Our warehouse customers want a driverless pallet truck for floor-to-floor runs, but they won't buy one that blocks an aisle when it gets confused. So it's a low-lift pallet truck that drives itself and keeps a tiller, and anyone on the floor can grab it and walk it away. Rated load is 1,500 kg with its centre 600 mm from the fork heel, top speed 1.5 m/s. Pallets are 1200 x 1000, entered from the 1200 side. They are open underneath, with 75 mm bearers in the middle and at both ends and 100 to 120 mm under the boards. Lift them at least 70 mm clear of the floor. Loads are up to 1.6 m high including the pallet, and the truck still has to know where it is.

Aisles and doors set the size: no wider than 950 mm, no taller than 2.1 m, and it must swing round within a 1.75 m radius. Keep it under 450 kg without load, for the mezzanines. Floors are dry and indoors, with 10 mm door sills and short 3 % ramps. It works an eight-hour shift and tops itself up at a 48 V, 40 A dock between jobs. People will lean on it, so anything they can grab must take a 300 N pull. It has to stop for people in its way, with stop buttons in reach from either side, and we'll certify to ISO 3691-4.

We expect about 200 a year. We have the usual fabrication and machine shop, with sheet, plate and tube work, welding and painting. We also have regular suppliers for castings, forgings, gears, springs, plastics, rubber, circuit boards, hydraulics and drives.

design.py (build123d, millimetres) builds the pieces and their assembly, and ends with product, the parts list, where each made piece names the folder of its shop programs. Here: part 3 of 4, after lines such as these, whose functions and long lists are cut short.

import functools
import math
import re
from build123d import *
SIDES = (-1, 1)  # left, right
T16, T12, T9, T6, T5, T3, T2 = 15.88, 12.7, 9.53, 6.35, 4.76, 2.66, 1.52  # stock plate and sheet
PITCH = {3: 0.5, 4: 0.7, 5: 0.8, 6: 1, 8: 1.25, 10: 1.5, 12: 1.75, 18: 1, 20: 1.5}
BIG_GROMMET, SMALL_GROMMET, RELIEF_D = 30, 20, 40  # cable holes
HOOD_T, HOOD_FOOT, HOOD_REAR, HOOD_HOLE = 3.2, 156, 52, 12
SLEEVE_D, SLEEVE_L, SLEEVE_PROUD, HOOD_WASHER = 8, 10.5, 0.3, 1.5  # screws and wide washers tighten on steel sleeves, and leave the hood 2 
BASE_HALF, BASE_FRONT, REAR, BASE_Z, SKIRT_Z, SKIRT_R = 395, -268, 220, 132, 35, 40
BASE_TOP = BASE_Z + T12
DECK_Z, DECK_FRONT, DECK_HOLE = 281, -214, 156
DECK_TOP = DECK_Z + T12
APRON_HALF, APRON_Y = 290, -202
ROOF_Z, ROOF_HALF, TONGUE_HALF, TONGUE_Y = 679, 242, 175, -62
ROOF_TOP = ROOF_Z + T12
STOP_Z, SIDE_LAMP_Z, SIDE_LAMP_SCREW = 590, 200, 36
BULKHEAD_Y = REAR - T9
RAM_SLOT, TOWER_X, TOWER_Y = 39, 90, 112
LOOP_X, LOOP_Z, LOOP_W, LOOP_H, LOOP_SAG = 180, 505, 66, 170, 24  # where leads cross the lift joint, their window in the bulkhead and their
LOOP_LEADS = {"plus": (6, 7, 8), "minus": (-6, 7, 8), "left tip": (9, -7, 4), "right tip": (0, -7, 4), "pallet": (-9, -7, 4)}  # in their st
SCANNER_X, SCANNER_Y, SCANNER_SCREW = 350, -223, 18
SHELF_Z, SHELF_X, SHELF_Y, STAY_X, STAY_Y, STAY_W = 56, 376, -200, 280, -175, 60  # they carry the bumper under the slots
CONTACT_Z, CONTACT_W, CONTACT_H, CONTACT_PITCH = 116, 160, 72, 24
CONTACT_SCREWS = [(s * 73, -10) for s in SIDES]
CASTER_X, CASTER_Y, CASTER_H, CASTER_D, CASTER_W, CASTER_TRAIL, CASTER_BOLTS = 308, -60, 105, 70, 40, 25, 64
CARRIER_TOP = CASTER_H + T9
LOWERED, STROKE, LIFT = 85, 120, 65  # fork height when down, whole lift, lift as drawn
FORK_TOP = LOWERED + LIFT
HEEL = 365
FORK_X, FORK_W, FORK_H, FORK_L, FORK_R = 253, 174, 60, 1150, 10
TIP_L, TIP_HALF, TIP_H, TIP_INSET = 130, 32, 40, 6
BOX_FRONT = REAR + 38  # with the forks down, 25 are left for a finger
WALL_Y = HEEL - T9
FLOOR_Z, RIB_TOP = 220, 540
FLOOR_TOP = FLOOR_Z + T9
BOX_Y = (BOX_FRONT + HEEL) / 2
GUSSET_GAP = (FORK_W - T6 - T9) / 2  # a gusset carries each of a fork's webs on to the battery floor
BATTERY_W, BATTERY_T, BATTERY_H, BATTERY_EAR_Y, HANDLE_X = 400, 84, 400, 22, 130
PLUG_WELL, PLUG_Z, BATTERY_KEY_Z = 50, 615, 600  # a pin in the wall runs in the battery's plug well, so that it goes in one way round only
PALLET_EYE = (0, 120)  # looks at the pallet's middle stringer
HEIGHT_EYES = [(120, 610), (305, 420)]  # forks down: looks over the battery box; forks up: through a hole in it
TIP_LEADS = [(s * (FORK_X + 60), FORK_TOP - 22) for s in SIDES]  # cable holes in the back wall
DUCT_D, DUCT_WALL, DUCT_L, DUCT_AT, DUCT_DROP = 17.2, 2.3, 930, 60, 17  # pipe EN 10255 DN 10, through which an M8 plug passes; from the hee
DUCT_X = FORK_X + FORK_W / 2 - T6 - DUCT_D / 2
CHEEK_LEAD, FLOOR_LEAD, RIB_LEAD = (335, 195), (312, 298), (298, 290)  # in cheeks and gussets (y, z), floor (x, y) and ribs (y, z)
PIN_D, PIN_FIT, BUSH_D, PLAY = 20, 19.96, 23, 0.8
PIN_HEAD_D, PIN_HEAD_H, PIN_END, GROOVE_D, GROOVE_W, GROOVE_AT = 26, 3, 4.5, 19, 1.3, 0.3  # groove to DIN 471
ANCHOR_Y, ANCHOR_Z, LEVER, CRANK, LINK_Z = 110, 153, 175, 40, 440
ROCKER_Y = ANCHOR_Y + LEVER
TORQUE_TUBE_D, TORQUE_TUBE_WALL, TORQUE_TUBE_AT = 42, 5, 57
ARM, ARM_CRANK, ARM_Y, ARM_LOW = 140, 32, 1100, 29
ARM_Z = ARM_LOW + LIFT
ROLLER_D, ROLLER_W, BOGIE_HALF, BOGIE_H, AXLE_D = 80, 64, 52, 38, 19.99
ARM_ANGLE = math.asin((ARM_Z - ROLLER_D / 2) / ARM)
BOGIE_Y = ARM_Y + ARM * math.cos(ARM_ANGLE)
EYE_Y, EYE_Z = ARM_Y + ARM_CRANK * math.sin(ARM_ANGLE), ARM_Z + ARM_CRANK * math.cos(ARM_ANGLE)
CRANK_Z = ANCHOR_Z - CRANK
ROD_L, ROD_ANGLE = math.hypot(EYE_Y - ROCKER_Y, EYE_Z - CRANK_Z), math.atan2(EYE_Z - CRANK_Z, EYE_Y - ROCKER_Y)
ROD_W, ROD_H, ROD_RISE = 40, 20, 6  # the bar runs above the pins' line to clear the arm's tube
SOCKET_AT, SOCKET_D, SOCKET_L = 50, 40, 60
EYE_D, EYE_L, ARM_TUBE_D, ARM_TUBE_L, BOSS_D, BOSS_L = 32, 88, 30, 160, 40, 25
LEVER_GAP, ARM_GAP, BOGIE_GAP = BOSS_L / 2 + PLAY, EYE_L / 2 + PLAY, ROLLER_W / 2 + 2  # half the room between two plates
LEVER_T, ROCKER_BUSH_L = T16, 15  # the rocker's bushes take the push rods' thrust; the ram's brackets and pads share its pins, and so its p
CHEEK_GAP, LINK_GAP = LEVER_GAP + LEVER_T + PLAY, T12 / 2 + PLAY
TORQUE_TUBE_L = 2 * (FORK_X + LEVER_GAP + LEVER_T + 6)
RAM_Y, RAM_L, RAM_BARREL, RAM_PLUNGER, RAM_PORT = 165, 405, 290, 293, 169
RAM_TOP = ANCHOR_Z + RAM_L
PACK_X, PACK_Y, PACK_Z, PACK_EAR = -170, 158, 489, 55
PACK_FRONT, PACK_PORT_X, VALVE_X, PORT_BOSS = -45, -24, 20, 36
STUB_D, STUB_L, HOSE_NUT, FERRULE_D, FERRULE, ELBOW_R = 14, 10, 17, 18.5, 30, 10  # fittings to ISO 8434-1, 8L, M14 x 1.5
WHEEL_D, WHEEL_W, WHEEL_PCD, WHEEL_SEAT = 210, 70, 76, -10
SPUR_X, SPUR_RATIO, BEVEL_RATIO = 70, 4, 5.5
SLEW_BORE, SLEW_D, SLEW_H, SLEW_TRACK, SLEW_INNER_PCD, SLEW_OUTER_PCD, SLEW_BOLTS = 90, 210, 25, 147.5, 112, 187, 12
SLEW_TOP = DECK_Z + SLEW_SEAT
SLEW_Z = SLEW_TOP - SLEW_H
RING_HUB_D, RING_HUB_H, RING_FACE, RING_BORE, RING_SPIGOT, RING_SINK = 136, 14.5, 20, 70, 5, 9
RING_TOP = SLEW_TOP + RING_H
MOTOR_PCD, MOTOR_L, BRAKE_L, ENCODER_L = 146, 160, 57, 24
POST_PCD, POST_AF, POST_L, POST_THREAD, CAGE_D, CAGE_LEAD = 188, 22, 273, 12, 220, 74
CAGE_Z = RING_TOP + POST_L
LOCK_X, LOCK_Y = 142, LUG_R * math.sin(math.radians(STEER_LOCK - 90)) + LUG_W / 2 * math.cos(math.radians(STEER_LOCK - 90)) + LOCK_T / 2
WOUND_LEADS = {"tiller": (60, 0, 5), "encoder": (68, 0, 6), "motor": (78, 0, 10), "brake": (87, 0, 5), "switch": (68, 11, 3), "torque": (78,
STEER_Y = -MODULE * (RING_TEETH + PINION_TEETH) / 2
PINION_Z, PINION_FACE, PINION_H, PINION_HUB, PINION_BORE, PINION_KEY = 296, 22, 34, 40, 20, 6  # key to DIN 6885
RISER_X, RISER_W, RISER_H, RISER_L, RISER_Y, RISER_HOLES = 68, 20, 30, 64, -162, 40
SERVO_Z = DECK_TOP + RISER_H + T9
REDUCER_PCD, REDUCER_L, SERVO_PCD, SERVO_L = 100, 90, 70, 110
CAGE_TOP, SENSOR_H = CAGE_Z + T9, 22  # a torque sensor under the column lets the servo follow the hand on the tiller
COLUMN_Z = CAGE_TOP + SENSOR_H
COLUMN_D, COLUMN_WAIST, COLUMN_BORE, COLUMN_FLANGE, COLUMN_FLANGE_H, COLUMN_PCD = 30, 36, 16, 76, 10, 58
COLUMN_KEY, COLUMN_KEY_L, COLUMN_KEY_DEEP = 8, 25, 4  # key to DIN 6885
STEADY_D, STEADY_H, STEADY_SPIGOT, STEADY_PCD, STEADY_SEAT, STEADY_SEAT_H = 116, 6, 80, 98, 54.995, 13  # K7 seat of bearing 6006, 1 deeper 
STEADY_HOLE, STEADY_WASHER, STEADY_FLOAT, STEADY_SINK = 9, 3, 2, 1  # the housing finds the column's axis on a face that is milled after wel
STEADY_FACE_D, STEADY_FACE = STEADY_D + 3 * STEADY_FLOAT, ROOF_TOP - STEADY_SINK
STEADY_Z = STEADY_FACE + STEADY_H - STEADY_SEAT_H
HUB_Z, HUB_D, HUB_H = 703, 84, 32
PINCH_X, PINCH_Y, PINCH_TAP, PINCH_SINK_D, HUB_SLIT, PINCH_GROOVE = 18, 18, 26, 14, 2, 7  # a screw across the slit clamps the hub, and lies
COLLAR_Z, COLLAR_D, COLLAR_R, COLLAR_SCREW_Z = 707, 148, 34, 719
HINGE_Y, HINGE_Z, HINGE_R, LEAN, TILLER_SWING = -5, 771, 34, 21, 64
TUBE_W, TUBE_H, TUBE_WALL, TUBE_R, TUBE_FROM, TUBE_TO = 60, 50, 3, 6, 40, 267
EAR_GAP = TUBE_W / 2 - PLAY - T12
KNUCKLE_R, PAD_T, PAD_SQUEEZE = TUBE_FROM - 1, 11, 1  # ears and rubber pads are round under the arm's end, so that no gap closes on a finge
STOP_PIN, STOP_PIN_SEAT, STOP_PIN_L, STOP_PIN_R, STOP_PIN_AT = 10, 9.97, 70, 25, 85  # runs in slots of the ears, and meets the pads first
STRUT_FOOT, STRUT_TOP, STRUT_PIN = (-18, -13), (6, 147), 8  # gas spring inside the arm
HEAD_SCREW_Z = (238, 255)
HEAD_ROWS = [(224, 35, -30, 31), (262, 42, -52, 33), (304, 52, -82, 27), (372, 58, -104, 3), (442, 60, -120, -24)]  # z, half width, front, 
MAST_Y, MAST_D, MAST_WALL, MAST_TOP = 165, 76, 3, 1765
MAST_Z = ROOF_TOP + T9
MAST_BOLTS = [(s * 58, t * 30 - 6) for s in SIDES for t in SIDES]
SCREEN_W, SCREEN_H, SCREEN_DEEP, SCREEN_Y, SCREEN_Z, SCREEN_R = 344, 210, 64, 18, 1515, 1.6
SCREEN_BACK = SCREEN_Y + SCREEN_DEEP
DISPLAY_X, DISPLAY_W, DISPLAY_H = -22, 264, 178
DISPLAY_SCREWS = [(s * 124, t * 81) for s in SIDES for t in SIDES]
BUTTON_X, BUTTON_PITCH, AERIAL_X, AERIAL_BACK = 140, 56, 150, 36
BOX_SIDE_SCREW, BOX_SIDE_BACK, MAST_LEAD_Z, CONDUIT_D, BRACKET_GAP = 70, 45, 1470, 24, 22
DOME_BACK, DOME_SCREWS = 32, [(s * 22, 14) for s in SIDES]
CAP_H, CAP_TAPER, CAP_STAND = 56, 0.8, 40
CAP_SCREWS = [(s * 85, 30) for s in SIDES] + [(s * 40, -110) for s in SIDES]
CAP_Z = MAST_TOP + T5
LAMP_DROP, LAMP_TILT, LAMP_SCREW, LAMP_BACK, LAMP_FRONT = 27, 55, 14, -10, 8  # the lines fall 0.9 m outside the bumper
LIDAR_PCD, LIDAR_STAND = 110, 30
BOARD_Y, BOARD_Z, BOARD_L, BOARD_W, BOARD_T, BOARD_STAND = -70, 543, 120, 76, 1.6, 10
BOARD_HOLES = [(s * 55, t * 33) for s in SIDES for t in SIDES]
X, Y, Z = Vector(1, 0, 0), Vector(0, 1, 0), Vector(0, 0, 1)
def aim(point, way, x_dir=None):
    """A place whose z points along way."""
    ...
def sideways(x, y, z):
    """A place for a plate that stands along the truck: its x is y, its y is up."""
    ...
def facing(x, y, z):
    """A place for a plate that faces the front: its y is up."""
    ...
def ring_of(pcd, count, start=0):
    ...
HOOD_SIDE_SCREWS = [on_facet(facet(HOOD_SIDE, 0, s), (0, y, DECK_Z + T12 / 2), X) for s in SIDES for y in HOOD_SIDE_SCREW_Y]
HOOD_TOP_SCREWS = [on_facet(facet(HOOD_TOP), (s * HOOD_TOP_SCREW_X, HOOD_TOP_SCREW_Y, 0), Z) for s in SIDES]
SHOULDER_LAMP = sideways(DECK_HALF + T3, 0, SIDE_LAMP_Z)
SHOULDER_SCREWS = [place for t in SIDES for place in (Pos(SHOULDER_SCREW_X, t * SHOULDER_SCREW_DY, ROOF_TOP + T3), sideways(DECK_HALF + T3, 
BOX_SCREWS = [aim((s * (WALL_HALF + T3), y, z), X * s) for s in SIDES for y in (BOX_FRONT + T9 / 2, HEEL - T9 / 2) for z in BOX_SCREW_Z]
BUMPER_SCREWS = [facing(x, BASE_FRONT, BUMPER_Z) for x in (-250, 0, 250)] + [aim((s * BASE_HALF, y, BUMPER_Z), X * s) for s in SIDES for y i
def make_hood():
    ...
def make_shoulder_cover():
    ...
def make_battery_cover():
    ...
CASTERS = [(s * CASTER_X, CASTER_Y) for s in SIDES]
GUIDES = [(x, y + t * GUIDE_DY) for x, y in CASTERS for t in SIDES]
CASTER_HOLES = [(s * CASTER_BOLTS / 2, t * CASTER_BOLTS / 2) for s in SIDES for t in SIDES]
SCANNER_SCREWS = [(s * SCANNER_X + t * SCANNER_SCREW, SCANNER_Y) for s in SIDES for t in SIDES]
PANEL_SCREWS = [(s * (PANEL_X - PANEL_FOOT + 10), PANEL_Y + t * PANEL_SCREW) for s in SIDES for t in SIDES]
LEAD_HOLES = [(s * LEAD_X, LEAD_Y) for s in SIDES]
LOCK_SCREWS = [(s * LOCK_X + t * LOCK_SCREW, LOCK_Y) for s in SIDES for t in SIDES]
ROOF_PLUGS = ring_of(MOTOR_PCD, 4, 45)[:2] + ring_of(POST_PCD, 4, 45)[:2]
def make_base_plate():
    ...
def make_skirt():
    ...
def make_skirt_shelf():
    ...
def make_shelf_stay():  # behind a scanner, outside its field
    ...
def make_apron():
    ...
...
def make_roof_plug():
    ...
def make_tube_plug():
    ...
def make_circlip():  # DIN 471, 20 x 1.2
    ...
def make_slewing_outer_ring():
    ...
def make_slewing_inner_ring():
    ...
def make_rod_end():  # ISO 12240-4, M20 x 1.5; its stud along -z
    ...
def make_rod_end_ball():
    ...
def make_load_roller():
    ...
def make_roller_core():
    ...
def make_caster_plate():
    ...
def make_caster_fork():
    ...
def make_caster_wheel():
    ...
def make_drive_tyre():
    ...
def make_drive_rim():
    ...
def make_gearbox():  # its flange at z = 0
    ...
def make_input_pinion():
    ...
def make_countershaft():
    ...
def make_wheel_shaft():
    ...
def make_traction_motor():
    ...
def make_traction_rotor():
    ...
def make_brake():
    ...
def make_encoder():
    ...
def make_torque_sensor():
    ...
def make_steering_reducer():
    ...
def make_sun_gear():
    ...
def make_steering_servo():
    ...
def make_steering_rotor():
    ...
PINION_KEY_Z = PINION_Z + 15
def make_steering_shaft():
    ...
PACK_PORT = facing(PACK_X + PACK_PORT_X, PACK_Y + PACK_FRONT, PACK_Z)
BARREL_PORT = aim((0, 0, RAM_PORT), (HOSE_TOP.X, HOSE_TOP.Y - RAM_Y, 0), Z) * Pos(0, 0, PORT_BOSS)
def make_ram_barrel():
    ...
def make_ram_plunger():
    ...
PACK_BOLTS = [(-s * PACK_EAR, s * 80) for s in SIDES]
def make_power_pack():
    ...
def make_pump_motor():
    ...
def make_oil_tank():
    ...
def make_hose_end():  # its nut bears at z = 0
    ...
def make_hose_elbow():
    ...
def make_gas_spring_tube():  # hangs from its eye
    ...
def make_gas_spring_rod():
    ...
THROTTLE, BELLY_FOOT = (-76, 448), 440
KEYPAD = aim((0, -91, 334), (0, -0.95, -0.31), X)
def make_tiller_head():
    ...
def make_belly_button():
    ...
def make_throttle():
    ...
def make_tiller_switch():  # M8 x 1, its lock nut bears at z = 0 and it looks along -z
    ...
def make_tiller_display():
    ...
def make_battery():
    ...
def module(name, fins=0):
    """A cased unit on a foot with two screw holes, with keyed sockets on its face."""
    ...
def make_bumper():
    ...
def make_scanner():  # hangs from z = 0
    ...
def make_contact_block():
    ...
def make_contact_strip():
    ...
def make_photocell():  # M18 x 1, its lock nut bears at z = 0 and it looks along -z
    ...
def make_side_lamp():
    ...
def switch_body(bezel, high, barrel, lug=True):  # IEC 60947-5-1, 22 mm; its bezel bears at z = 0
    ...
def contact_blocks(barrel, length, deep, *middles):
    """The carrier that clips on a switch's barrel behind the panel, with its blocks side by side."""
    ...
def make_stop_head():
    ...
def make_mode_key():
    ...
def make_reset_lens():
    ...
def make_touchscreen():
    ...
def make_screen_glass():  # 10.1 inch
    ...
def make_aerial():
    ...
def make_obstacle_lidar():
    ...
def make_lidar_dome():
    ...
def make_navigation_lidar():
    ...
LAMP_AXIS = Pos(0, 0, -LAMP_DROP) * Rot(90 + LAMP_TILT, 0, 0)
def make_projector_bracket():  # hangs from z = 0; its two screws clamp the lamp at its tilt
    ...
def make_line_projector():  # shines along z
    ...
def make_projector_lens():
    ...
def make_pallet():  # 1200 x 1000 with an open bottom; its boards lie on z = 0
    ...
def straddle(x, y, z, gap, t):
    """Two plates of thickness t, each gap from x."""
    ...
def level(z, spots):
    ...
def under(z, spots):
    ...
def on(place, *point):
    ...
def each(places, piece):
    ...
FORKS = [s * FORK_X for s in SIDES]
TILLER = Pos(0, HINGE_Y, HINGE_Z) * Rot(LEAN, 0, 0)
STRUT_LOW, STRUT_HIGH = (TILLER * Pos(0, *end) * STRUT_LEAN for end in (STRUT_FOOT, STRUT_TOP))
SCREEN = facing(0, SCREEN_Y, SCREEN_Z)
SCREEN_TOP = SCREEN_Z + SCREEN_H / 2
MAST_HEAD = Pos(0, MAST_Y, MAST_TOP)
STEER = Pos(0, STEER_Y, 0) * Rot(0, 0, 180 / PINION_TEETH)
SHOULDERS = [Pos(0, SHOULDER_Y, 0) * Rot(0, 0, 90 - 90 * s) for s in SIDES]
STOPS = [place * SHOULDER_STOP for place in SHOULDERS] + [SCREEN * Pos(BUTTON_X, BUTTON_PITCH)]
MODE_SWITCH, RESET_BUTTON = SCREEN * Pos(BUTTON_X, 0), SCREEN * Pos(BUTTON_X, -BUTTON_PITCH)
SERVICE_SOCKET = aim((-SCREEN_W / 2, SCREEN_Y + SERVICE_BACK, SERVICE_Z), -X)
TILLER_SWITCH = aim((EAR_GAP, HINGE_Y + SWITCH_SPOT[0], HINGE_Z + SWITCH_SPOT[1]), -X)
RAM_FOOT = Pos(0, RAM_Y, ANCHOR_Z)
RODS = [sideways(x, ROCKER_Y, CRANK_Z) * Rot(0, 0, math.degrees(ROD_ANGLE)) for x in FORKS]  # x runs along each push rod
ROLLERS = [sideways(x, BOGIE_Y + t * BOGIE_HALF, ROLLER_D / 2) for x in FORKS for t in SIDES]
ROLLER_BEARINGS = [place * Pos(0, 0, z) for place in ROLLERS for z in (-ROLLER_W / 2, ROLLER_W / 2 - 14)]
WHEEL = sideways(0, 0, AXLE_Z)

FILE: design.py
NOSE_Y, NOSE_Z = HEEL + FORK_L - TIP_INSET, FORK_TOP - T6 - TIP_H / 2
PHOTOCELLS = [facing(x, NOSE_Y - T5, NOSE_Z) for x in FORKS] + [facing(PALLET_EYE[0], WALL_Y, PALLET_EYE[1])] + [facing(x, BULKHEAD_Y, z) for x, z in HEIGHT_EYES]
SMALL_GROMMETS = ([aim((x + t * (CHEEK_GAP + T12), *CHEEK_LEAD), X * t) for x in FORKS for t in SIDES]
                  + [facing(x, WALL_Y, z) for x, z in TIP_LEADS] + level(FLOOR_TOP, [FLOOR_LEAD])
                  + [aim((s * (FORK_X - GUSSET_GAP - T9), *CHEEK_LEAD), X * -s) for s in SIDES])

# Each pin: the middle of its grip, and the way along x in which it goes in
PIVOTS = {
    "Link pin": [(s * FORK_X, y, LINK_Z, -s) for s in SIDES for y in (ANCHOR_Y, ROCKER_Y)],
    "Lever pin": [(s * FORK_X, ANCHOR_Y, ANCHOR_Z, s) for s in SIDES] + [(s * FORK_X, ROCKER_Y, CRANK_Z, -s) for s in SIDES] + [(0, RAM_Y, RAM_TOP, -1)],
    "Cheek pin": [(s * FORK_X, ROCKER_Y, ANCHOR_Z, -s) for s in SIDES] + [(0, RAM_Y, ANCHOR_Z, -1)],
    "Arm pin": [(s * FORK_X, y, z, -s) for s in SIDES for y, z in ((EYE_Y, EYE_Z), (BOGIE_Y, ROLLER_D / 2))],
    "Fork pin": [(s * FORK_X, ARM_Y, ARM_Z, -s) for s in SIDES],
    "Tiller pin": [(0, HINGE_Y, HINGE_Z, 1)]}
PINS = {name: [aim((x - way * SPANS[name] / 2, y, z), X * way, Y * way) for x, y, z, way in spots] for name, spots in PIVOTS.items()}
PIN_COPIES = [f"{name}-{k + 1}" for name, places in PINS.items() for k in range(len(places))]

# Each kind of screw: standard, thread, length, places. All have a locking patch on their thread, since the truck shakes.
SCREWS = {
    "Slewing screw": ("ISO4762", 8, 25, under(SLEW_Z + 8.6, ring_of(SLEW_OUTER_PCD, SLEW_BOLTS))),
    "Gear screw": ("ISO4762", 8, 65, level(RING_TOP - RING_SINK, ring_of(SLEW_INNER_PCD, SLEW_BOLTS))),
    "Wheel screw": ("ISO4762", 10, 25, [WHEEL * place for place in under(WHEEL_SEAT - 12, ring_of(WHEEL_PCD, 5))]),
    "Motor screw": ("ISO4762", 8, 25, level(RING_TOP + 10, ring_of(MOTOR_PCD, 4, 45))),
    "Post stud": ("ROD", POST_THREAD, 40, level(RING_TOP + 21, POSTS)),
    "Cage screw": ("ISO4762", POST_THREAD, 30, level(CAGE_TOP, POSTS)),
    "Sensor screw": ("ISO4762", 8, 20, under(CAGE_Z, ring_of(COLUMN_PCD, 4))),
    "Column screw": ("ISO4762", 8, 20, level(COLUMN_Z + COLUMN_FLANGE_H, ring_of(COLUMN_PCD, 4, 45))),
    "Steady screw": ("ISO7380", 6, 20, level(STEADY_FACE + STEADY_H + STEADY_WASHER, ring_of(STEADY_PCD, 4, 45))),
    "Lock screw": ("ISO7380", 8, 25, level(ROOF_TOP, LOCK_SCREWS)),
    "Riser screw": ("ISO4762", 8, 50, level(SERVO_Z + 1.6, [(s * RISER_X, RISER_Y + t * RISER_HOLES / 2) for s in SIDES for t in SIDES])),
    "Reducer screw": ("ISO4762", 6, 20, level(SERVO_Z + 10, [(x, STEER_Y + y) for x, y in ring_of(REDUCER_PCD, 4, 45)])),
    "Servo screw": ("ISO4762", 4, 16, level(SERVO_Z + REDUCER_L + 8, [(x, STEER_Y + y) for x, y in ring_of(SERVO_PCD, 4, 45)])),
    "Pinion set screw": ("ISO4026", 6, 10, [STEER * aim((0.01 - PINION_HUB / 2, 0, PINION_Z + (PINION_FACE + PINION_H) / 2), -X)]),
    "Pinch screw": ("ISO4762", 8, 40, [sideways(PINCH_X, PINCH_Y, COLLAR_SCREW_Z)]),
    "Collar screw": ("ISO7380", 5, 12, [aim((s * COLLAR_SLEEVE, 0, COLLAR_SCREW_Z), X * s) for s in SIDES]),
    "Head screw": ("ISO7380", 5, 12, [TILLER * aim((0, TUBE_H / 2 + 4, z), Y) for z in HEAD_SCREW_Z]),
    "Caster screw": ("ISO7380", 8, 14, under(CASTER_H - 5, [(x + u, y + v) for x, y in CASTERS for u, v in CASTER_HOLES])),
    "Guide screw": ("ISO4762", 10, 25, under(CASTER_H, GUIDES) + level(DECK_TOP + 2.5, GUIDES)),
    "Stem screw": ("ISO4762", 10, 35, level(DECK_TOP, CASTERS)),
    "Pack screw": ("ISO4762", 8, 16, [facing(PACK_X + x, BULKHEAD_Y - 6, PACK_Z + z) for x, z in PACK_BOLTS]),
    "Panel screw": ("ISO7380", 6, 12, level(DECK_TOP + T3, PANEL_SCREWS)),
    "Brace screw": ("ISO7380", 6, 12, list(BRACES.values())),
    "Module screw": ("ISO7380", 4, 8, module_screws(1) + module_screws(-1)),
    "Board screw": ("ISO4762", 3, 6, [BOARD_PLACE * place for place in level(BOARD_T, BOARD_HOLES)]),
    "Battery screw": ("ISO7380", 6, 16, level(RIB_TOP + 4, [(x, BOX_Y + BATTERY_EAR_Y) for x in FORKS])),
    "Cover screw": ("ISO7380", 5, 12, BOX_SCREWS),
    "Shoulder screw": ("ISO7380", 6, 12, [side * place for side in SHOULDERS for place in SHOULDER_SCREWS]),
    "Side lamp screw": ("ISO7380", 4, 10, [side * SHOULDER_LAMP * Pos(t * SIDE_LAMP_SCREW, 0, 4) for side in SHOULDERS for t in SIDES]),
    "Hood side screw": ("ISO7380", 6, 16, [place * Pos(0, 0, SLEEVE_PROUD + HOOD_WASHER) for place in HOOD_SIDE_SCREWS]),
    "Hood top screw": ("ISO7380", 6, 25, [place * Pos(0, 0, SLEEVE_PROUD + HOOD_WASHER) for place in HOOD_TOP_SCREWS]),
    "Bumper screw": ("ISO7380", 5, 12, [place * Pos(0, 0, 6) for place in BUMPER_SCREWS]),
    "Scanner screw": ("ISO7380", 5, 20, level(BASE_TOP, SCANNER_SCREWS)),
    "Contact screw": ("ISO7380", 5, 16, [facing(x, BASE_FRONT - 10, CONTACT_Z + z) for x, z in CONTACT_SCREWS]),
    "Mast screw": ("ISO4762", 10, 20, level(MAST_Z, [(x, MAST_Y + y) for x, y in MAST_BOLTS])),
    "Box screw": ("ISO7380", 4, 8, [aim((s * SCREEN_W / 2, SCREEN_Y + BOX_SIDE_BACK, SCREEN_Z + t * BOX_SIDE_SCREW), X * s) for s in SIDES for t in SIDES]),
    "Display screw": ("ISO7380", 4, 6, [SCREEN * Pos(DISPLAY_X, 0) * place for place in under(-T2, DISPLAY_SCREWS)]),
    "Dome screw": ("ISO7380", 4, 8, under(SCREEN_TOP - T2, [(x, SCREEN_Y + DOME_BACK + y) for x, y in DOME_SCREWS])),
    "Projector screw": ("ISO7380", 5, 10, [MAST_HEAD * place * Pos(0, 0, T5) for place in LAMP_SCREWS]),
    "Lidar screw": ("ISO7380", 6, 12, [MAST_HEAD * place for place in under(0, ring_of(LIDAR_PCD, 3, 30)) + level(T5 + LIDAR_STAND + 4, ring_of(LIDAR_PCD, 3, 30))]),
    "Cap screw": ("ISO7380", 4, 10, [MAST_HEAD * place for place in under(0, CAP_SCREWS)])}
CLINCHED = {"Module screw": 3 + T3, "Side lamp screw": 4 + T3, "Box screw": T2 + T3}  # screws that go into clinch nuts, and what they clamp


def screws(name):
    standard, d, length, places = SCREWS[name]
    return each(places, {"ISO4762": cap_screw, "ISO7380": button_screw, "ISO4026": set_screw, "ROD": stud}[standard](d, length))


if __name__ == "__main__":
    assembly = Compound(children=[
        Pos(0, 0, DECK_Z) * make_deck(),  # Deck-1
        Pos(0, 0, BASE_Z) * make_base_plate(),  # Base plate-1
        Pos(0, 0, 0) * make_skirt(),  # Skirt-1
        Pos(0, 0, SHELF_Z) * make_skirt_shelf(),  # Skirt shelf-1
        *each([facing(s * (STAY_X + STAY_W / 2), STAY_Y, SHELF_Z + T5) for s in SIDES], make_shelf_stay()),  # Shelf stay
        facing(0, APRON_Y, BASE_TOP) * make_apron(),  # Apron-1
        *each([sideways(x - T12 / 2, ANCHOR_Y, ANCHOR_Z) for x in FORKS], make_lower_web()),  # Lower web
        *each([sideways(x, ANCHOR_Y, ANCHOR_Z) for x in FORKS], make_anchor_boss()),  # Anchor boss
        *each(straddle(0, RAM_Y, ANCHOR_Z, CHEEK_GAP, T12), make_ram_hanger()),  # Ram hanger
        *each(straddle(0, RAM_Y, ANCHOR_Z, CHEEK_GAP - LEVER_T, LEVER_T), make_ram_pad()),  # Ram pad
        *each([aim((0, BULKHEAD_Y, 0), Y, -X), facing(0, REAR, 0)], make_bulkhead()),  # Bulkhead
        *each(straddle(0, TOWER_Y, DECK_TOP, TOWER_X, T9), make_tower_rib()),  # Tower rib
        *each([sideways(x - T12 / 2, ANCHOR_Y, LINK_Z) for x in FORKS], make_upper_web()),  # Upper web
        Pos(0, 0, ROOF_Z) * make_roof_plate(),  # Roof plate-1
        *each(level(ROOF_TOP, ROOF_PLUGS), make_roof_plug()),  # Roof plug
        Pos(0, 0, 0) * make_hood(),  # Hood-1
        *each([place * Pos(0, 0, -HOOD_T - 8) for place in HOOD_TOP_SCREWS], washer(HOOD_HOLE, 26, 8)),  # Hood buffer
        *each([place * Pos(0, 0, SLEEVE_PROUD - SLEEVE_L) for place in HOOD_TOP_SCREWS], washer(6.2, SLEEVE_D, SLEEVE_L)),  # Hood top sleeve
        *each([place * Pos(0, 0, -HOOD_T) for place in HOOD_SIDE_SCREWS], washer(6.2, SLEEVE_D, HOOD_T + SLEEVE_PROUD)),  # Hood side sleeve
        *each([place * Pos(0, 0, SLEEVE_PROUD) for place in HOOD_SIDE_SCREWS + HOOD_TOP_SCREWS], washer(6.4, 20, HOOD_WASHER)),  # Hood washer
        *each(SHOULDERS, make_shoulder_cover()),  # Shoulder cover
        *each([place * SHOULDER_LAMP for place in SHOULDERS], make_side_lamp()),  # Side lamp
        Pos(0, 0, 0) * make_bumper(),  # Bumper-1
        *each([Pos(s * SCANNER_X, SCANNER_Y, BASE_Z) for s in SIDES], make_scanner()),  # Scanner
        facing(0, BASE_FRONT, CONTACT_Z) * make_contact_block(),  # Contact block-1
        *each([facing(0, BASE_FRONT - 10, CONTACT_Z + CONTACT_PITCH * k) for k in (-1, 0, 1)], make_contact_strip()),  # Contact strip
        *each(level(CASTER_H, CASTERS), make_caster_carrier()),  # Caster carrier
        *each(level(CARRIER_TOP, GUIDES), make_caster_guide()),  # Caster guide
        *each(level(BASE_Z + T12 / 2, GUIDES) + level(DECK_Z + T12 / 2, GUIDES), bush(10)),  # Guide bush
        *each(level(DECK_TOP, GUIDES), washer(10.5, 30, 2.5)),  # Guide washer

        *each(level(CARRIER_TOP, CASTERS), make_caster_spring()),  # Caster spring
        *each(level(DECK_Z, CASTERS), make_spring_stem()),  # Spring stem
        *each(level(CASTER_H, CASTERS), make_caster_plate()),  # Caster plate
        *each(level(CASTER_H, CASTERS), make_caster_fork()),  # Caster fork
        *each([sideways(x, y + CASTER_TRAIL, CASTER_D / 2) for x, y in CASTERS], make_caster_wheel()),  # Caster wheel
        Pos(0, 0, SLEW_Z) * make_slewing_outer_ring(),  # Slewing outer ring-1
        Pos(0, 0, SLEW_Z) * make_slewing_inner_ring(),  # Slewing inner ring-1
        Pos(0, 0, SLEW_Z) * make_gearbox(),  # Gearbox-1
        Pos(0, 0, SLEW_Z) * make_input_pinion(),  # Input pinion-1
        Pos(SPUR_X, 0, SLEW_Z) * make_countershaft(),  # Countershaft-1
        WHEEL * make_wheel_shaft(),  # Wheel shaft-1
        *each([WHEEL * Pos(0, 0, z) for z in (13, 36)], washer(35.06, 62, 18)),  # Taper bearing
        WHEEL * Pos(0, 0, 5) * washer(35.06, 62, 7),  # Shaft seal-1
        WHEEL * make_drive_rim(),  # Drive rim-1
        WHEEL * make_drive_tyre(),  # Drive tyre-1
        Pos(0, 0, SLEW_TOP) * make_ring_gear(),  # Ring gear-1
        Pos(0, 0, RING_TOP) * make_traction_motor(),  # Traction motor-1
        Pos(0, 0, RING_TOP + 30) * washer(70, 114, MOTOR_L - 60),  # Traction stator-1
        Pos(0, 0, RING_TOP) * make_traction_rotor(),  # Traction rotor-1
        Pos(0, 0, RING_TOP + MOTOR_L) * make_brake(),  # Brake-1
        Pos(0, 0, RING_TOP + MOTOR_L + 9.2) * washer(20, 96, 9),  # Brake disc-1
        Pos(0, 0, RING_TOP + MOTOR_L + BRAKE_L) * make_encoder(),  # Encoder-1
        *each(level(RING_TOP, POSTS), make_cage_post()),  # Cage post
        Pos(0, 0, CAGE_Z) * make_cage_plate(),  # Cage plate-1
        *each([Pos(s * LOCK_X, LOCK_Y, ROOF_Z) * Rot(0, 0, 90 - 90 * s) for s in SIDES], make_lock_post()),  # Lock post
        *each(RELIEFS, grommet(RELIEF_D, *((radius - CAGE_LEAD, -tier, d) for radius, tier, d in WOUND_LEADS.values()))),  # Strain relief
        *each(LOOP_RELIEFS, grommet(RELIEF_D, *LOOP_LEADS.values())),  # Loop relief
        facing(LOOP_X, BULKHEAD_Y, LOOP_Z + STROKE / 2 - LIFT) * make_edge_guard(),  # Edge guard-1
        Pos(0, 0, CAGE_TOP) * make_torque_sensor(),  # Torque sensor-1
        Pos(0, 0, COLUMN_Z) * make_column(),  # Column-1
        aim((COLUMN_D / 2 - COLUMN_KEY_DEEP, 0, COLUMN_Z + COLUMN_KEY_Z), X, Z) * parallel_key(COLUMN_KEY, 7, COLUMN_KEY_L),  # Column key-1
        Pos(0, 0, STEADY_FACE) * make_steady_housing(),  # Steady housing-1
        *each([place * Pos(0, 0, -STEADY_WASHER) for place in SCREWS["Steady screw"][3]], washer(6.4, 17, STEADY_WASHER)),  # Steady washer
        Pos(0, 0, STEADY_Z) * washer(38.1, 55, STEADY_SEAT_H),  # Steady outer ring-1
        Pos(0, 0, STEADY_Z) * washer(COLUMN_D, 38, STEADY_SEAT_H),  # Steady inner ring-1
        *each([Pos(s * RISER_X, RISER_Y, DECK_TOP + RISER_H / 2) for s in SIDES], make_servo_riser()),  # Servo riser
        Pos(0, STEER_Y, SERVO_Z - T9) * make_servo_plate(),  # Servo plate-1
        *each([place * Pos(0, 0, -1.6) for place in SCREWS["Riser screw"][3]], washer(8.4, 16, 1.6)),  # Riser washer
        Pos(0, STEER_Y, SERVO_Z) * make_steering_reducer(),  # Steering reducer-1
        Pos(0, STEER_Y, SERVO_Z) * make_sun_gear(),  # Sun gear-1
        Pos(0, STEER_Y, SERVO_Z + REDUCER_L) * make_steering_servo(),  # Steering servo-1
        Pos(0, STEER_Y, SERVO_Z + REDUCER_L) * make_steering_rotor(),  # Steering rotor-1
        STEER * Pos(0, 0, SERVO_Z) * make_steering_shaft(),  # Steering shaft-1
        STEER * Pos(0, 0, PINION_Z) * make_pinion(),  # Pinion-1
        STEER * aim((PINION_BORE / 2 - 3.5, 0, PINION_KEY_Z), X, Z) * parallel_key(PINION_KEY, 6, 25),  # Pinion key-1
        Pos(0, 0, HUB_Z) * make_yoke_hub(),  # Yoke hub-1
        *each(straddle(0, HINGE_Y, HINGE_Z, EAR_GAP, T12), make_yoke_ear()),  # Yoke ear
        *each([sideways(s * (EAR_GAP + T12 / 2), HINGE_Y, HINGE_Z) for s in SIDES], bush(10)),  # Tiller bush
        Pos(0, 0, COLLAR_Z) * make_collar(),  # Collar-1
        TILLER * make_tiller_arm(),  # Tiller arm-1
        TILLER * facing(0, TUBE_H / 2 - TUBE_WALL, 0) * make_head_pad(),  # Head pad-1
        *each([TILLER * place for place in straddle(0, 0, 0, TUBE_W / 2, T6)], make_tiller_cheek()),  # Tiller cheek
        STRUT_HIGH * make_gas_spring_tube(),  # Gas spring tube-1
        STRUT_LOW * make_gas_spring_rod(),  # Gas spring rod-1
        STRUT_LOW * sideways(-27.5, 0, 0) * dowel(STRUT_PIN, 55),  # Strut pin-1
        TILLER * sideways(-STOP_PIN_L / 2, *STOP_SPOT) * dowel(STOP_PIN, STOP_PIN_L),  # Tiller stop pin-1
        TILLER_SWITCH * make_tiller_switch(),  # Tiller switch-1
        STRUT_HIGH * sideways(-TUBE_W / 2, 0, 0) * washer(5, STRUT_PIN, TUBE_W),  # Strut top pin-1
        *each(straddle(0, HINGE_Y, HINGE_Z, EAR_GAP - PAD_T, PAD_T), make_knuckle_pad()),  # Knuckle pad
        *each([STRUT_HIGH * place for place in straddle(0, 0, 0, TUBE_W / 2 - TUBE_WALL - 21.6, 21.5)], washer(8.2, 12, 21.5)),  # Strut top spacer
        TILLER * make_tiller_head(),  # Tiller head-1
        TILLER * make_belly_button(),  # Belly button-1
        *each([TILLER * aim((s * (HEAD_ROWS[-1][1] + 2), *THROTTLE), X * s, (0, 1, 0.3)) for s in SIDES], make_throttle()),  # Throttle
        TILLER * KEYPAD * make_tiller_display(),  # Tiller display-1
        *each([Pos(x, HEEL, FORK_TOP) for x in FORKS], make_fork()),  # Fork
        *each([Pos(x, NOSE_Y, NOSE_Z) for x in FORKS], make_fork_nose()),  # Fork nose
        *each([aim((s * DUCT_X, HEEL + DUCT_AT, FORK_TOP - DUCT_DROP), Y) for s in SIDES], make_fork_duct()),  # Fork duct
        facing(0, HEEL, 0) * make_back_wall(),  # Back wall-1
        facing(0, BOX_FRONT + T9, 0) * make_front_wall(),  # Front wall-1
        Pos(0, BOX_FRONT, FLOOR_Z) * make_battery_floor(),  # Battery floor-1
        *each([sideways(x - T12 / 2, ROCKER_Y, LINK_Z) for x in FORKS], make_battery_rib()),  # Battery rib
        *each([place for x in FORKS for place in straddle(x, ROCKER_Y, ANCHOR_Z, CHEEK_GAP, T12)], make_rocker_cheek()),  # Rocker cheek
        *each([place for x in FORKS for place in straddle(x, 0, 0, GUSSET_GAP, T9)], make_heel_gusset()),  # Heel gusset
        *each(straddle(0, RAM_Y, RAM_TOP, LEVER_GAP, LEVER_T), make_ram_bracket()),  # Ram bracket
        Pos(0, BOX_Y, FLOOR_TOP) * make_battery(),  # Battery-1
        aim((LOOP_X, BOX_FRONT, BATTERY_KEY_Z), Y) * washer(5, 8, 20),  # Battery key-1
        Pos(0, BOX_Y, 0) * make_battery_cover(),  # Battery cover-1
        *each(PHOTOCELLS, make_photocell()),  # Photocell
        *each(level(BASE_TOP, LEAD_HOLES) + level(DECK_TOP, LEAD_HOLES) + [sideways(FORK_X + T12 / 2, *RIB_LEAD)], grommet(BIG_GROMMET)),  # Big grommet
        *each(SMALL_GROMMETS, grommet(SMALL_GROMMET)),  # Small grommet
        *each([place for x in FORKS for place in straddle(x, ROCKER_Y, ANCHOR_Z, LEVER_GAP, LEVER_T)], make_rocker_lever()),  # Rocker lever
        sideways(0, ROCKER_Y - TORQUE_TUBE_AT, ANCHOR_Z) * make_rocker_tube(),  # Rocker tube-1
        *each([aim((s * TORQUE_TUBE_L / 2, ROCKER_Y - TORQUE_TUBE_AT, ANCHOR_Z), X * s) for s in SIDES], make_tube_plug()),  # Tube plug
        *each([sideways(x + t * (LEVER_GAP + LEVER_T / 2), ROCKER_Y, ANCHOR_Z) for x in FORKS for t in SIDES], bush(ROCKER_BUSH_L)),  # Rocker bush
        *each([sideways(x, ANCHOR_Y, ANCHOR_Z) for x in FORKS], bush(25)),  # Anchor bush
        *each([place for x in FORKS for place in straddle(x, ANCHOR_Y, LINK_Z, LINK_GAP, T9)], make_upper_link()),  # Upper link
        *each([sideways(x, y, LINK_Z) for y in (ANCHOR_Y, ROCKER_Y) for x in FORKS], bush(10)),  # Link bush
        *each([place * Pos(SOCKET_AT + SOCKET_L, ROD_RISE) for place in RODS], make_push_rod()),  # Push rod
        *each([place * aim((SOCKET_AT, 0, 0), -X) for place in RODS], make_rod_socket()),  # Rod socket
        *each([place * Pos(ROD_L, 0) for place in RODS], make_rod_eye()),  # Rod eye
        *each([place * Pos(ROD_L, 0, t * (EYE_L - 25) / 2) for place in RODS for t in SIDES], bush(25)),  # Eye bush
        *each([place * aim((0, 0, 0), -X, Y) for place in RODS], make_rod_end()),  # Rod end
        *each(RODS, make_rod_end_ball()),  # Rod end ball
        *each([place * aim((SOCKET_AT, 0, 0), -X, Z) for place in RODS], hexagon(20, 30, 10)),  # Rod nut
        *each([place * Rot(0, 0, -math.degrees(ARM_ANGLE)) for x in FORKS for place in straddle(x, ARM_Y, ARM_Z, ARM_GAP, T9)], make_arm_plate()),  # Arm plate
        *each([sideways(x, ARM_Y, ARM_Z) for x in FORKS], make_arm_tube()),  # Arm tube
        *each([sideways(x + t * (ARM_TUBE_L - 25) / 2, ARM_Y, ARM_Z) for x in FORKS for t in SIDES], bush(25)),  # Arm bush
        *each([place for x in FORKS for place in straddle(x, BOGIE_Y, ROLLER_D / 2, BOGIE_GAP, T9)], make_bogie_plate()),  # Bogie plate
        *each([sideways(x + t * (BOGIE_GAP + 5), BOGIE_Y, ROLLER_D / 2) for x in FORKS for t in SIDES], bush(10)),  # Bogie bush
        *each(ROLLERS, make_roller_axle()),  # Roller axle
        *each([place * aim((0, -18, t * (BOGIE_GAP + T9 / 2)), Y) for place in ROLLERS for t in SIDES], washer(2.4, 4, 36)),  # Spring pin
        *each(ROLLERS, make_load_roller()),  # Load roller
        *each(ROLLERS, make_roller_core()),  # Roller core
        *each(ROLLER_BEARINGS, washer(28.7, 47, 14)),  # Roller outer ring
        *each(ROLLER_BEARINGS, washer(PIN_D, 28.6, 14)),  # Roller inner ring
        *each([place * Pos(0, 0, z) for place in ROLLERS for z in (-BOGIE_GAP, ROLLER_W / 2)], washer(20.1, 28, 2)),  # Roller shim
        *each(PINS["Link pin"], make_link_pin()),  # Link pin
        *each(PINS["Lever pin"], make_lever_pin()),  # Lever pin
        *each(PINS["Cheek pin"], make_cheek_pin()),  # Cheek pin
        *each(PINS["Arm pin"], make_arm_pin()),  # Arm pin
        *each(PINS["Fork pin"], make_fork_pin()),  # Fork pin
        *each(PINS["Tiller pin"], make_tiller_pin()),  # Tiller pin
        *each([place * Pos(0, 0, GRIPS[name] + GROOVE_AT + 0.05) for name, places in PINS.items() for place in places], make_circlip()),  # Circlip
        RAM_FOOT * make_ram_barrel(),  # Ram barrel-1
        RAM_FOOT * BARREL_PORT * make_hose_end(),  # Hose end-1
        PACK_PORT * make_hose_elbow(),  # Hose elbow-1
        Pos(0, RAM_Y, RAM_TOP) * make_ram_plunger(),  # Ram plunger-1
        Pos(PACK_X, PACK_Y, PACK_Z) * make_power_pack(),  # Power pack-1
        Pos(PACK_X, PACK_Y, PACK_Z) * make_pump_motor(),  # Pump motor-1
        Pos(PACK_X, PACK_Y, PACK_Z) * make_oil_tank(),  # Oil tank-1
        PANEL_PLACES[1] * make_power_panel(),  # Power panel-1
        PANEL_PLACES[-1] * make_control_panel(),  # Control panel-1
        module_place("Traction drive") * module("Traction drive", 2),  # Traction drive-1
        module_place("Steering drive") * module("Steering drive", 1),  # Steering drive-1
        module_place("Fuse holder") * module("Fuse holder"),  # Fuse holder-1
        module_place("Contactor") * module("Contactor"),  # Contactor-1
        module_place("Charge relay") * module("Charge relay"),  # Charge relay-1
        module_place("Sounder") * module("Sounder"),  # Sounder-1
        module_place("Sensor hub") * module("Sensor hub"),  # Sensor hub-1
        module_place("Controller") * module("Controller", 3),  # Controller-1
        module_place("Converter") * module("Converter", 1),  # Converter-1
        module_place("Safety relay") * module("Safety relay"),  # Safety relay-1
        *each([place * Pos(0, 0, -grip) * Rot(180, 0, 0) for name, grip in CLINCHED.items() for place in SCREWS[name][3]], make_clinch_nut()),  # Clinch nut
        BOARD_PLACE * make_io_board(),  # IO board-1
        *each([BOARD_PLACE * place for place in level(-BOARD_STAND, BOARD_HOLES)], washer(3, 4.2, BOARD_STAND)),  # Board standoff
        Pos(0, MAST_Y, ROOF_TOP) * make_mast_flange(),  # Mast flange-1
        Pos(0, MAST_Y, MAST_Z) * make_mast_post(),  # Mast post-1
        *each([Pos(0, MAST_Y, MAST_Z) * Rot(0, 0, a) * facing(MAST_D / 2, T6 / 2, 0) for a in (0, 180)], make_mast_gusset()),  # Mast gusset
        *each(straddle(0, SCREEN_BACK, SCREEN_Z, BRACKET_GAP, T5), make_screen_bracket()),  # Screen bracket
        facing(0, SCREEN_BACK, SCREEN_Z) * make_screen_back(),  # Screen back-1
        facing(0, MAST_Y - MAST_D / 2 + 6, MAST_LEAD_Z) * washer(CONDUIT_D - 3, CONDUIT_D + 0.3, 55),  # Lead grommet-1
        SCREEN * make_screen_box(),  # Screen box-1
        SCREEN * Pos(DISPLAY_X, 0) * make_touchscreen(),  # Touchscreen-1
        SCREEN * Pos(DISPLAY_X, 0) * make_screen_glass(),  # Screen glass-1
        *each(STOPS, switch_body(29.5, 11, 13, lug=False)),  # Stop button
        *each(STOPS, contact_blocks(13, 38, 47, -5, 5)),  # Stop contacts
        *each(STOPS, make_stop_head()),  # Stop head
        MODE_SWITCH * switch_body(30, 9, 16),  # Mode switch-1
        MODE_SWITCH * contact_blocks(16, 40, 45, -10, 10),  # Mode contacts-1
        MODE_SWITCH * make_mode_key(),  # Mode key-1
        RESET_BUTTON * switch_body(29.5, 10, 18),  # Reset button-1
        RESET_BUTTON * contact_blocks(18, 38, 52, -10, 0),  # Reset contacts-1
        RESET_BUTTON * make_reset_lens(),  # Reset lens-1
        SERVICE_SOCKET * switch_body(30, 18, 16, lug=False),  # Service socket-1
        *each([place * Pos(0, 0, -t - 6) for place, t in zip([*STOPS, MODE_SWITCH, RESET_BUTTON, SERVICE_SOCKET], (T3, T3, T2, T2, T2, T2))], washer(22, 29, 6)),  # Ring nut
        *each(level(SCREEN_TOP, [(s * AERIAL_X, SCREEN_Y + AERIAL_BACK) for s in SIDES]), make_aerial()),  # Aerial
        *each(under(SCREEN_TOP - T2, [(s * AERIAL_X, SCREEN_Y + AERIAL_BACK) for s in SIDES]), hexagon(8, 13, 4)),  # Aerial nut
        Pos(0, SCREEN_Y + DOME_BACK, SCREEN_TOP) * make_obstacle_lidar(),  # Obstacle lidar-1
        Pos(0, SCREEN_Y + DOME_BACK, SCREEN_TOP) * make_lidar_dome(),  # Lidar dome-1
        MAST_HEAD * make_head_plate(),  # Head plate-1
        *each([MAST_HEAD * place for place in LAMP_PLACES], make_projector_bracket()),  # Projector bracket
        *each([MAST_HEAD * place * LAMP_AXIS for place in LAMP_PLACES], make_line_projector()),  # Line projector
        *each([MAST_HEAD * place * LAMP_AXIS for place in LAMP_PLACES], make_projector_lens()),  # Projector lens
        *each([MAST_HEAD * place for place in level(T5, ring_of(LIDAR_PCD, 3, 30))], hexagon(6, 10, LIDAR_STAND)),  # Lidar standoff
        Pos(0, MAST_Y, CAP_Z + LIDAR_STAND) * make_navigation_lidar(),  # Navigation lidar-1
        Pos(0, MAST_Y, CAP_Z) * make_mast_cap(),  # Mast cap-1
        *each([MAST_HEAD * place for place in under(T5 + CAP_STAND, CAP_SCREWS)], make_insert()),  # Cap insert
        *each([MAST_HEAD * place for place in level(T5, CAP_SCREWS)], make_cap_pillar()),  # Cap pillar
        Pos(0, HEEL + 505, FORK_TOP) * make_pallet(),  # Pallet-1
        *screws("Slewing screw"),  # Slewing screw
        *screws("Gear screw"),  # Gear screw
        *screws("Wheel screw"),  # Wheel screw
        *screws("Motor screw"),  # Motor screw
        *screws("Post stud"),  # Post stud
        *screws("Cage screw"),  # Cage screw
        *screws("Sensor screw"),  # Sensor screw
        *screws("Column screw"),  # Column screw
        *screws("Steady screw"),  # Steady screw
        *screws("Lock screw"),  # Lock screw
        *screws("Riser screw"),  # Riser screw
        *screws("Reducer screw"),  # Reducer screw
        *screws("Servo screw"),  # Servo screw
        *screws("Pinion set screw"),  # Pinion set screw
        *screws("Pinch screw"),  # Pinch screw
        *screws("Collar screw"),  # Collar screw
        *screws("Head screw"),  # Head screw
        *screws("Caster screw"),  # Caster screw
        *screws("Guide screw"),  # Guide screw
        *screws("Stem screw"),  # Stem screw
        *screws("Pack screw"),  # Pack screw
        *screws("Panel screw"),  # Panel screw
        *screws("Brace screw"),  # Brace screw
        *screws("Module screw"),  # Module screw
        *screws("Board screw"),  # Board screw
        *screws("Battery screw"),  # Battery screw
        *screws("Cover screw"),  # Cover screw
        *screws("Shoulder screw"),  # Shoulder screw
        *screws("Side lamp screw"),  # Side lamp screw
        *screws("Hood side screw"),  # Hood side screw
        *screws("Hood top screw"),  # Hood top screw
        *screws("Bumper screw"),  # Bumper screw
        *screws("Scanner screw"),  # Scanner screw
        *screws("Contact screw"),  # Contact screw
        *screws("Mast screw"),  # Mast screw
        *screws("Box screw"),  # Box screw
        *screws("Display screw"),  # Display screw
        *screws("Dome screw"),  # Dome screw
        *screws("Projector screw"),  # Projector screw
        *screws("Lidar screw"),  # Lidar screw
        *screws("Cap screw"),  # Cap screw
    ])

    # ------------------------------------------------------------ pieces

    def made(material, finish, *names):
        return {name: {"folder": name.lower().replace(" ", "_"), "material": material, "finish": finish} for name in names}

    def unit(sold_as, *parts):
        """The pieces of one bought unit: name, material, finish, grams, and its threads if it has any."""
        return {name: {"bought": sold_as, "material": material, "finish": finish, "grams": grams, **({"threads": rest[0]} if rest else {})} for name, material, finish, grams, *rest in parts}

    def threads(d, z0, z1, spots=((0, 0),), male=False, pitch=None, place=Pos()):
        return [{"male": male, "d": d, "pitch": pitch or PITCH.get(d, 1.5), "from": list(on(place, x, y, z0)), "to": list(on(place, x, y, z1))} for x, y in spots]

    BLACK, DARK, RED, ZINC, STEEL, ALLOY = "#17181c paint", "#24262b plastic", "#d8261e plastic", "zinc steel", "steel", "aluminium"
    pieces = {
        **made("structural steel S355", BLACK, "Deck", "Base plate", "Apron", "Lower web", "Anchor boss", "Ram hanger", "Ram pad", "Bulkhead", "Tower rib", "Upper web", "Roof plate",
               "Fork", "Back wall", "Front wall", "Battery floor", "Battery rib", "Rocker cheek", "Heel gusset", "Ram bracket", "Rocker lever", "Rocker tube", "Upper link", "Push rod", "Rod socket",
               "Rod eye", "Arm plate", "Arm tube", "Yoke hub", "Yoke ear", "Tiller arm", "Tiller cheek", "Head pad"),
        **made("structural steel S355", ZINC, "Bogie plate", "Caster carrier", "Servo plate", "Servo riser", "Cage plate", "Cage post", "Lock post", "Steady housing"),
        **made("mild steel S235", BLACK, "Skirt", "Skirt shelf", "Shelf stay", "Fork nose", "Fork duct", "Mast flange", "Mast post", "Mast gusset", "Screen bracket", "Screen back", "Head plate"),
        **made("steel DC01", BLACK, "Shoulder cover", "Battery cover"),
        **made("steel DC01", "#34353b paint", "Screen box"),
        **made("galvanised steel DX51D", ZINC, "Power panel", "Control panel"),
        **made("alloy steel 42CrMo4", ZINC, *GRIPS, "Roller axle"),
        **made("alloy steel 42CrMo4", "blackened steel", "Ring gear", "Pinion", "Column"),
        **made("hardened shaft steel", "ground steel", "Caster guide"),
        **made("acetal (POM)", "white plastic", "Spring stem"),
        **made("rubber NBR", "black rubber", "Knuckle pad"),
        **made("spring steel", "blackened steel", "Caster spring"),
        **made("ABS", "#5068d0 paint", "Hood"),
        **made("ABS", "black plastic", "Collar", "Mast cap"),
        **made("FR4", "green plastic", "IO board"),
        **{name: {"bought": f"{standard} M{d}x{length}", "finish": "blackened steel" if standard == "ISO7380" else ZINC} for name, (standard, d, length, _) in SCREWS.items()},
        "Rod nut": {"bought": "ISO4035 M20x1.5"}, "Aerial nut": {"bought": "ISO4035 M8"}, "Cap insert": {"bought": "INSERT M4x6"}, "Board standoff": {"bought": "STANDOFF M3x10"},
        "Strut pin": {"bought": "ISO2338 8x55"}, "Clinch nut": {"bought": "CLINCH M4"}, "Riser washer": {"bought": "ISO7089 M8"},
        "Tiller stop pin": {"bought": "ISO2338 10x70"},
        "Roller outer ring": {"bought": "BEARING 6204"}, "Roller inner ring": {"bought": "BEARING 6204"},
        **{name: {"bought": f"dry plain bearing ISO 3547, bore 20, outside 23, {length} long", "material": "steel strip with bronze and PTFE lining", "finish": "bronze", "grams": 0.75 * length}
           for length, names in ((10, ("Guide bush", "Tiller bush", "Link bush", "Bogie bush")), (ROCKER_BUSH_L, ("Rocker bush",)), (25, ("Anchor bush", "Eye bush", "Arm bush"))) for name in names},
        "Circlip": {"bought": "shaft circlip DIN 471 20 x 1.2, groove 19 x 1.3", "material": "spring steel", "finish": "blackened steel", "grams": 1.3, "flexible": True},
        **unit("spring pin ISO 8752 4 x 36", ("Spring pin", "spring steel", "blackened steel", 2.2)),
        **unit("spring pin ISO 8752 8 x 60", ("Strut top pin", "spring steel", "blackened steel", 14)),
        **unit("spring pin ISO 8752 8 x 20", ("Battery key", "spring steel", "blackened steel", 4.7)),
        **unit("shim ring 20 x 28 x 2, steel, DIN 988", ("Roller shim", STEEL, STEEL, 4.7)),
        **unit("large washer ISO 7093 M10", ("Guide washer", STEEL, ZINC, 12)),
        **unit("heavy washer DIN 7349 M6, 6.4 x 17 x 3", ("Steady washer", STEEL, ZINC, 4.6)),
        **unit("penny washer 6.4 x 20 x 1.5", ("Hood washer", STEEL, "blackened steel", 3.3)),
        **unit("rubber washer 12 x 26 x 8, self-adhesive", ("Hood buffer", "rubber", "black rubber", 4)),
        **unit("spacer sleeve 8.2 x 12 x 21.5", ("Strut top spacer", "PA6", "black plastic", 1.5)),
        **unit("steel sleeve 6.2 x 8 x 10.5", ("Hood top sleeve", STEEL, ZINC, 1.7)),
        **unit("steel sleeve 6.2 x 8 x 3.5", ("Hood side sleeve", STEEL, ZINC, 0.5)),
        **unit("rubber plug for tube 42 x 5", ("Tube plug", "rubber EPDM", "black rubber", 8)),
        **unit("rubber sleeve grommet for a 24 mm hole, 55 long", ("Lead grommet", "rubber EPDM", "black rubber", 8)),
        **unit("push-in rubber cable bush for a 30 mm hole, bore 26", ("Big grommet", "rubber EPDM", "black rubber", 4)),
        **unit("push-in rubber cable bush for a 20 mm hole, bore 16", ("Small grommet", "rubber EPDM", "black rubber", 3)),
        **unit("slit rubber strain relief insert for a 40 mm hole, six leads", ("Strain relief", "rubber EPDM", "black rubber", 20)),
        **unit("slit rubber strain relief insert for a 40 mm hole, five leads", ("Loop relief", "rubber EPDM", "black rubber", 20)),
        **unit("rubber edge protection strip for 10 mm plate, 450 long", ("Edge guard", "rubber EPDM", "black rubber", 17)),
        **unit("rubber blanking plug for a 14 mm hole", ("Roof plug", "rubber EPDM", "black rubber", 1.3)),
        **unit("parallel key DIN6885 A 8 x 7 x 25, steel C45", ("Column key", "steel C45", STEEL, 10)),
        **unit("parallel key DIN6885 A 6 x 6 x 25, steel C45", ("Pinion key", "steel C45", STEEL, 7)),
        **unit("brass hexagon pillar M6 x 30, tapped through", ("Lidar standoff", "brass", "brass", 15, threads(6, 0, LIDAR_STAND))),
        **unit("brass hexagon pillar M4 x 40 with an 8 mm stud", ("Cap pillar", "brass", "brass", 14, threads(4, 0, 10) + threads(4, CAP_STAND, CAP_STAND + 8, male=True))),
        **unit("fixing ring M22 x 1.5", ("Ring nut", "PA6", "grey plastic", 4, threads(22, 0, 6))),
        **unit("sealed ball bearing 6006-2RS C3, 30 x 55 x 13", ("Steady outer ring", "bearing steel", STEEL, 75), ("Steady inner ring", "bearing steel", STEEL, 42)),
        **unit("bolted crossed roller bearing 90 x 210 x 25, sealed, both rings drilled through, static 76.8 kN",
               ("Slewing outer ring", "bearing steel", STEEL, 3040), ("Slewing inner ring", "bearing steel", STEEL, 1860)),
        **unit("heavy-duty spherical rod end ISO 12240-4, heat-treated steel on steel, bore 20, stud M20 x 1.5, static 100 kN", ("Rod end", STEEL, ZINC, 246, threads(20, -78, -31, male=True)), ("Rod end ball", "bearing steel", "chrome", 94)),
        **unit("polyurethane load roller 80 x 64 on a steel core, 500 kg", ("Load roller", "polyurethane", "#a3281c plastic", 180), ("Roller core", STEEL, STEEL, 550)),
        **unit("heavy swivel castor, top plate 84 x 84, 70 x 40 polyurethane, 250 kg",
               ("Caster plate", STEEL, ZINC, 450), ("Caster fork", STEEL, ZINC, 450), ("Caster wheel", "polyurethane", "#a3281c plastic", 480)),
        **unit("polyurethane drive wheel 210 x 70 on an iron rim, 1000 kg", ("Drive tyre", "polyurethane", "#a3281c plastic", 1000), ("Drive rim", "cast iron", "dark grey paint", 3900)),
        **unit("upright wheel gearbox, spur and bevel, 22:1, 400 N m",
               ("Gearbox", "cast iron", "dark grey paint", 9500, threads(8, 0, -16, ring_of(SLEW_INNER_PCD, SLEW_BOLTS))), ("Input pinion", STEEL, STEEL, 450), ("Countershaft", STEEL, STEEL, 1600),
               ("Wheel shaft", STEEL, STEEL, 2600, threads(10, WHEEL_SEAT, 4.5, ring_of(WHEEL_PCD, 5))), ("Taper bearing", "bearing steel", STEEL, 220), ("Shaft seal", "rubber NBR", "black rubber", 20)),
        **unit("brushless servo motor 48 V 1.5 kW 3000 rpm, 4.8 N m, with 16 N m spring-applied brake and encoder",
               ("Traction motor", ALLOY, "black paint", 2600), ("Traction stator", "electrical steel", "copper", 4800), ("Traction rotor", STEEL, STEEL, 3000),
               ("Brake", STEEL, ZINC, 3200), ("Brake disc", STEEL, "dark grey paint", 255), ("Encoder", ALLOY, "black plastic", 150)),
        **unit("servo motor 48 V 400 W 3000 rpm, 1.27 N m, with absolute encoder", ("Steering servo", ALLOY, "black paint", 1000), ("Steering rotor", STEEL, STEEL, 500)),
        **unit("hollow flange torque sensor 76 x 22, 200 N m, overload 400 N m, 24 V, two channels",
               ("Torque sensor", STEEL, STEEL, 620, threads(8, 0, 13, ring_of(COLUMN_PCD, 4)) + threads(8, SENSOR_H, SENSOR_H - 13, ring_of(COLUMN_PCD, 4, 45)))),
        **unit("planetary reducer 40:1, size 80, 110 N m", ("Steering reducer", STEEL, ALLOY, 1750, threads(4, REDUCER_L, REDUCER_L - 10, ring_of(SERVO_PCD, 4, 45))),
               ("Sun gear", STEEL, STEEL, 150), ("Steering shaft", STEEL, STEEL, 750)),
        **unit("single-acting hydraulic cylinder 40 x 120 with end stops and hose burst valve, eye ends for 20 mm pins, 180 bar",
               ("Ram barrel", STEEL, "black paint", 1950, threads(STUB_D, 0, STUB_L, male=True, place=BARREL_PORT)), ("Ram plunger", STEEL, "chrome", 2850)),

        **unit("straight swaged hose fitting DN6, swivel nut M14 x 1.5", ("Hose end", STEEL, ZINC, 62, threads(STUB_D, 0, STUB_L))),
        **unit("90 degree swaged hose fitting DN6, swivel nut M14 x 1.5", ("Hose elbow", STEEL, ZINC, 72, threads(STUB_D, 0, STUB_L))),
        **unit("hydraulic power pack 48 V 0.8 kW, 0.75 ml/rev, 160 bar, with check, relief and lowering valves and 1 l tank",
               ("Power pack", ALLOY, ALLOY, 2200, threads(STUB_D, 0, STUB_L, male=True, place=facing(PACK_PORT_X, PACK_FRONT, 0))),
               ("Pump motor", STEEL, "black paint", 3400), ("Oil tank", "HDPE", "white plastic", 1050)),
        **unit("gas spring with eyes 8/18, stroke 40, length 165, 600 N, extension damped to 30 mm/s", ("Gas spring tube", STEEL, "black paint", 85), ("Gas spring rod", STEEL, "chrome", 50)),
        **unit("inductive proximity switch M8 x 1, short, flush, with lock nut, range 2, NO, 24 V", ("Tiller switch", "brass", "chrome", 9, threads(8, 0, -T12, male=True, pitch=1))),
        **unit("tiller head with loop grips, throttles, belly switch and CAN node, 24 V",
               ("Tiller head", "PA6-GF30", DARK, 1350), ("Belly button", "PA6", RED, 90), ("Throttle", "PA6", RED, 30), ("Tiller display", "PC", "#3c5fd0 plastic", 20)),
        **unit("LiFePO4 battery 51.2 V 40 Ah with protection board, thermistor, 150 A fuse, main switch and charging socket", ("Battery", STEEL, "grey paint", 24000)),
        **unit("traction servo drive 48 V, 40 A, 120 A peak, safe torque off", ("Traction drive", ALLOY, ALLOY, 1200)),
        **unit("steering servo drive 48 V, 12 A, 36 A peak, safe torque off", ("Steering drive", ALLOY, ALLOY, 400)),
        **unit("fuse block 80 V with fuses of 125, 50, 40, 20 and 10 A and return bar", ("Fuse holder", "PBT-GF30", "black plastic", 300)),
        **unit("charging relay 60 V 80 A, two poles, 24 V coil", ("Charge relay", "PBT-GF30", "black plastic", 120)),
        **unit("main contactor 48 V 150 A, 24 V coil", ("Contactor", "PBT-GF30", "grey plastic", 450)),
        **unit("passive sensor distributor, five M8 sockets, 24 V", ("Sensor hub", "PBT-GF30", "yellow plastic", 60)),
        **unit("voice sounder 24 V 3 W", ("Sounder", "ABS", "black plastic", 80)),
        **unit("navigation controller with inertial sensor and wireless client, 24 V 20 W", ("Controller", ALLOY, "dark grey paint", 950)),
        **unit("DC converter 48 V to 24 V, 240 W, with remote on/off", ("Converter", ALLOY, ALLOY, 380)),
        **unit("programmable safety controller 24 V, PL d, with speed and angle monitor, scanner field switching and relay outputs", ("Safety relay", "PA6", "yellow plastic", 350)),
        **unit("switching bumper strip 32 x 28 on an aluminium rail, bent to order", ("Bumper", "rubber EPDM", "#2c2e33 plastic", 1600)),
        **unit("protective laser scanner 270 degrees with switched protective and warning fields, 24 V 4 W", ("Scanner", "PC", "black plastic", 280, threads(5, 0, -10, [(t * SCANNER_SCREW, 0) for t in SIDES]))),
        **unit("charging contact plate, three poles, 60 V 50 A", ("Contact block", "PA6", "black plastic", 130), ("Contact strip", "silver-plated copper", "silver", 50)),
        **unit("photoelectric sensor M18 x 1 with lock nut and a settable range, 24 V", ("Photocell", "brass", "chrome", 45, threads(18, 0, -9, male=True))),
        **unit("LED turn lamp 24 V 1 W", ("Side lamp", "PC", "#9aa3ad plastic", 25)),
        **unit("emergency stop switch for a 22 mm hole, mushroom head 40, 2 NC, 24 V 3 A",
               ("Stop button", "PA6", "yellow plastic", 14, threads(22, -13, 0, male=True)), ("Stop head", "PA6", RED, 14), ("Stop contacts", "PA6", "grey plastic", 28)),
        **unit("key switch for a 22 mm hole, off, automatic and hand, 2 NO + 2 NC, 60 V 1 A",
               ("Mode switch", "PA6", "chrome", 24, threads(22, -16, -2, male=True)), ("Mode key", "zinc alloy", "black paint", 9), ("Mode contacts", "PA6", "grey plastic", 31)),
        **unit("lit push button switch for a 22 mm hole, 1 NO, 24 V 3 A",
               ("Reset button", "PA6", "chrome", 12, threads(22, -14, -2, male=True)), ("Reset lens", "PC", "#f0dcb0 plastic", 0.5), ("Reset contacts", "PA6", "grey plastic", 30)),
        **unit("10.1 inch touch panel 24 V 8 W", ("Touchscreen", ALLOY, "#aab4bf paint", 950, threads(4, 0, 6.5, DISPLAY_SCREWS)), ("Screen glass", "glass", "#8fa8f0 plastic", 110)),
        **unit("wireless rod aerial 200 mm, M8 bulkhead", ("Aerial", "TPU", "black plastic", 30, threads(8, -10, 0, male=True))),
        **unit("USB service socket for a 22 mm hole, with cap", ("Service socket", "PA6", "black plastic", 22, threads(22, -14, 0, male=True))),
        **unit("3D obstacle lidar 24 V 7 W", ("Obstacle lidar", ALLOY, ALLOY, 230, threads(4, 0, 8, DOME_SCREWS)), ("Lidar dome", "PC", "#3f7f9f plastic", 40)),
        **unit("navigation lidar 360 degrees, 24 V 8 W", ("Navigation lidar", ALLOY, "dark grey paint", 600)),
        **unit("red LED floor line projector 24 V 6 W on a swivel bracket", ("Line projector", ALLOY, "black paint", 80), ("Projector lens", "PC", "#ff3030 plastic", 20),
               ("Projector bracket", STEEL, "black paint", 65, threads(5, 0, -5, [(t * LAMP_SCREW, 0) for t in SIDES]))),
        "Pallet": {"bought": "open-bottom pallet 1200 x 1000", "material": "pine", "finish": "pine", "prop": True}}

    def of(name, *numbers):
        return [f"{name}-{k}" for k in numbers]

    def one(*names):
        return [f"{name}-1" for name in names]

    def nth(k, *names):
        return [f"{name}-{k}" for name in names]

    def pair(k, *names):
        """The two copies of each name that belong to the k-th side or roller."""
        return [copy for name in names for copy in of(name, 2 * k - 1, 2 * k)]
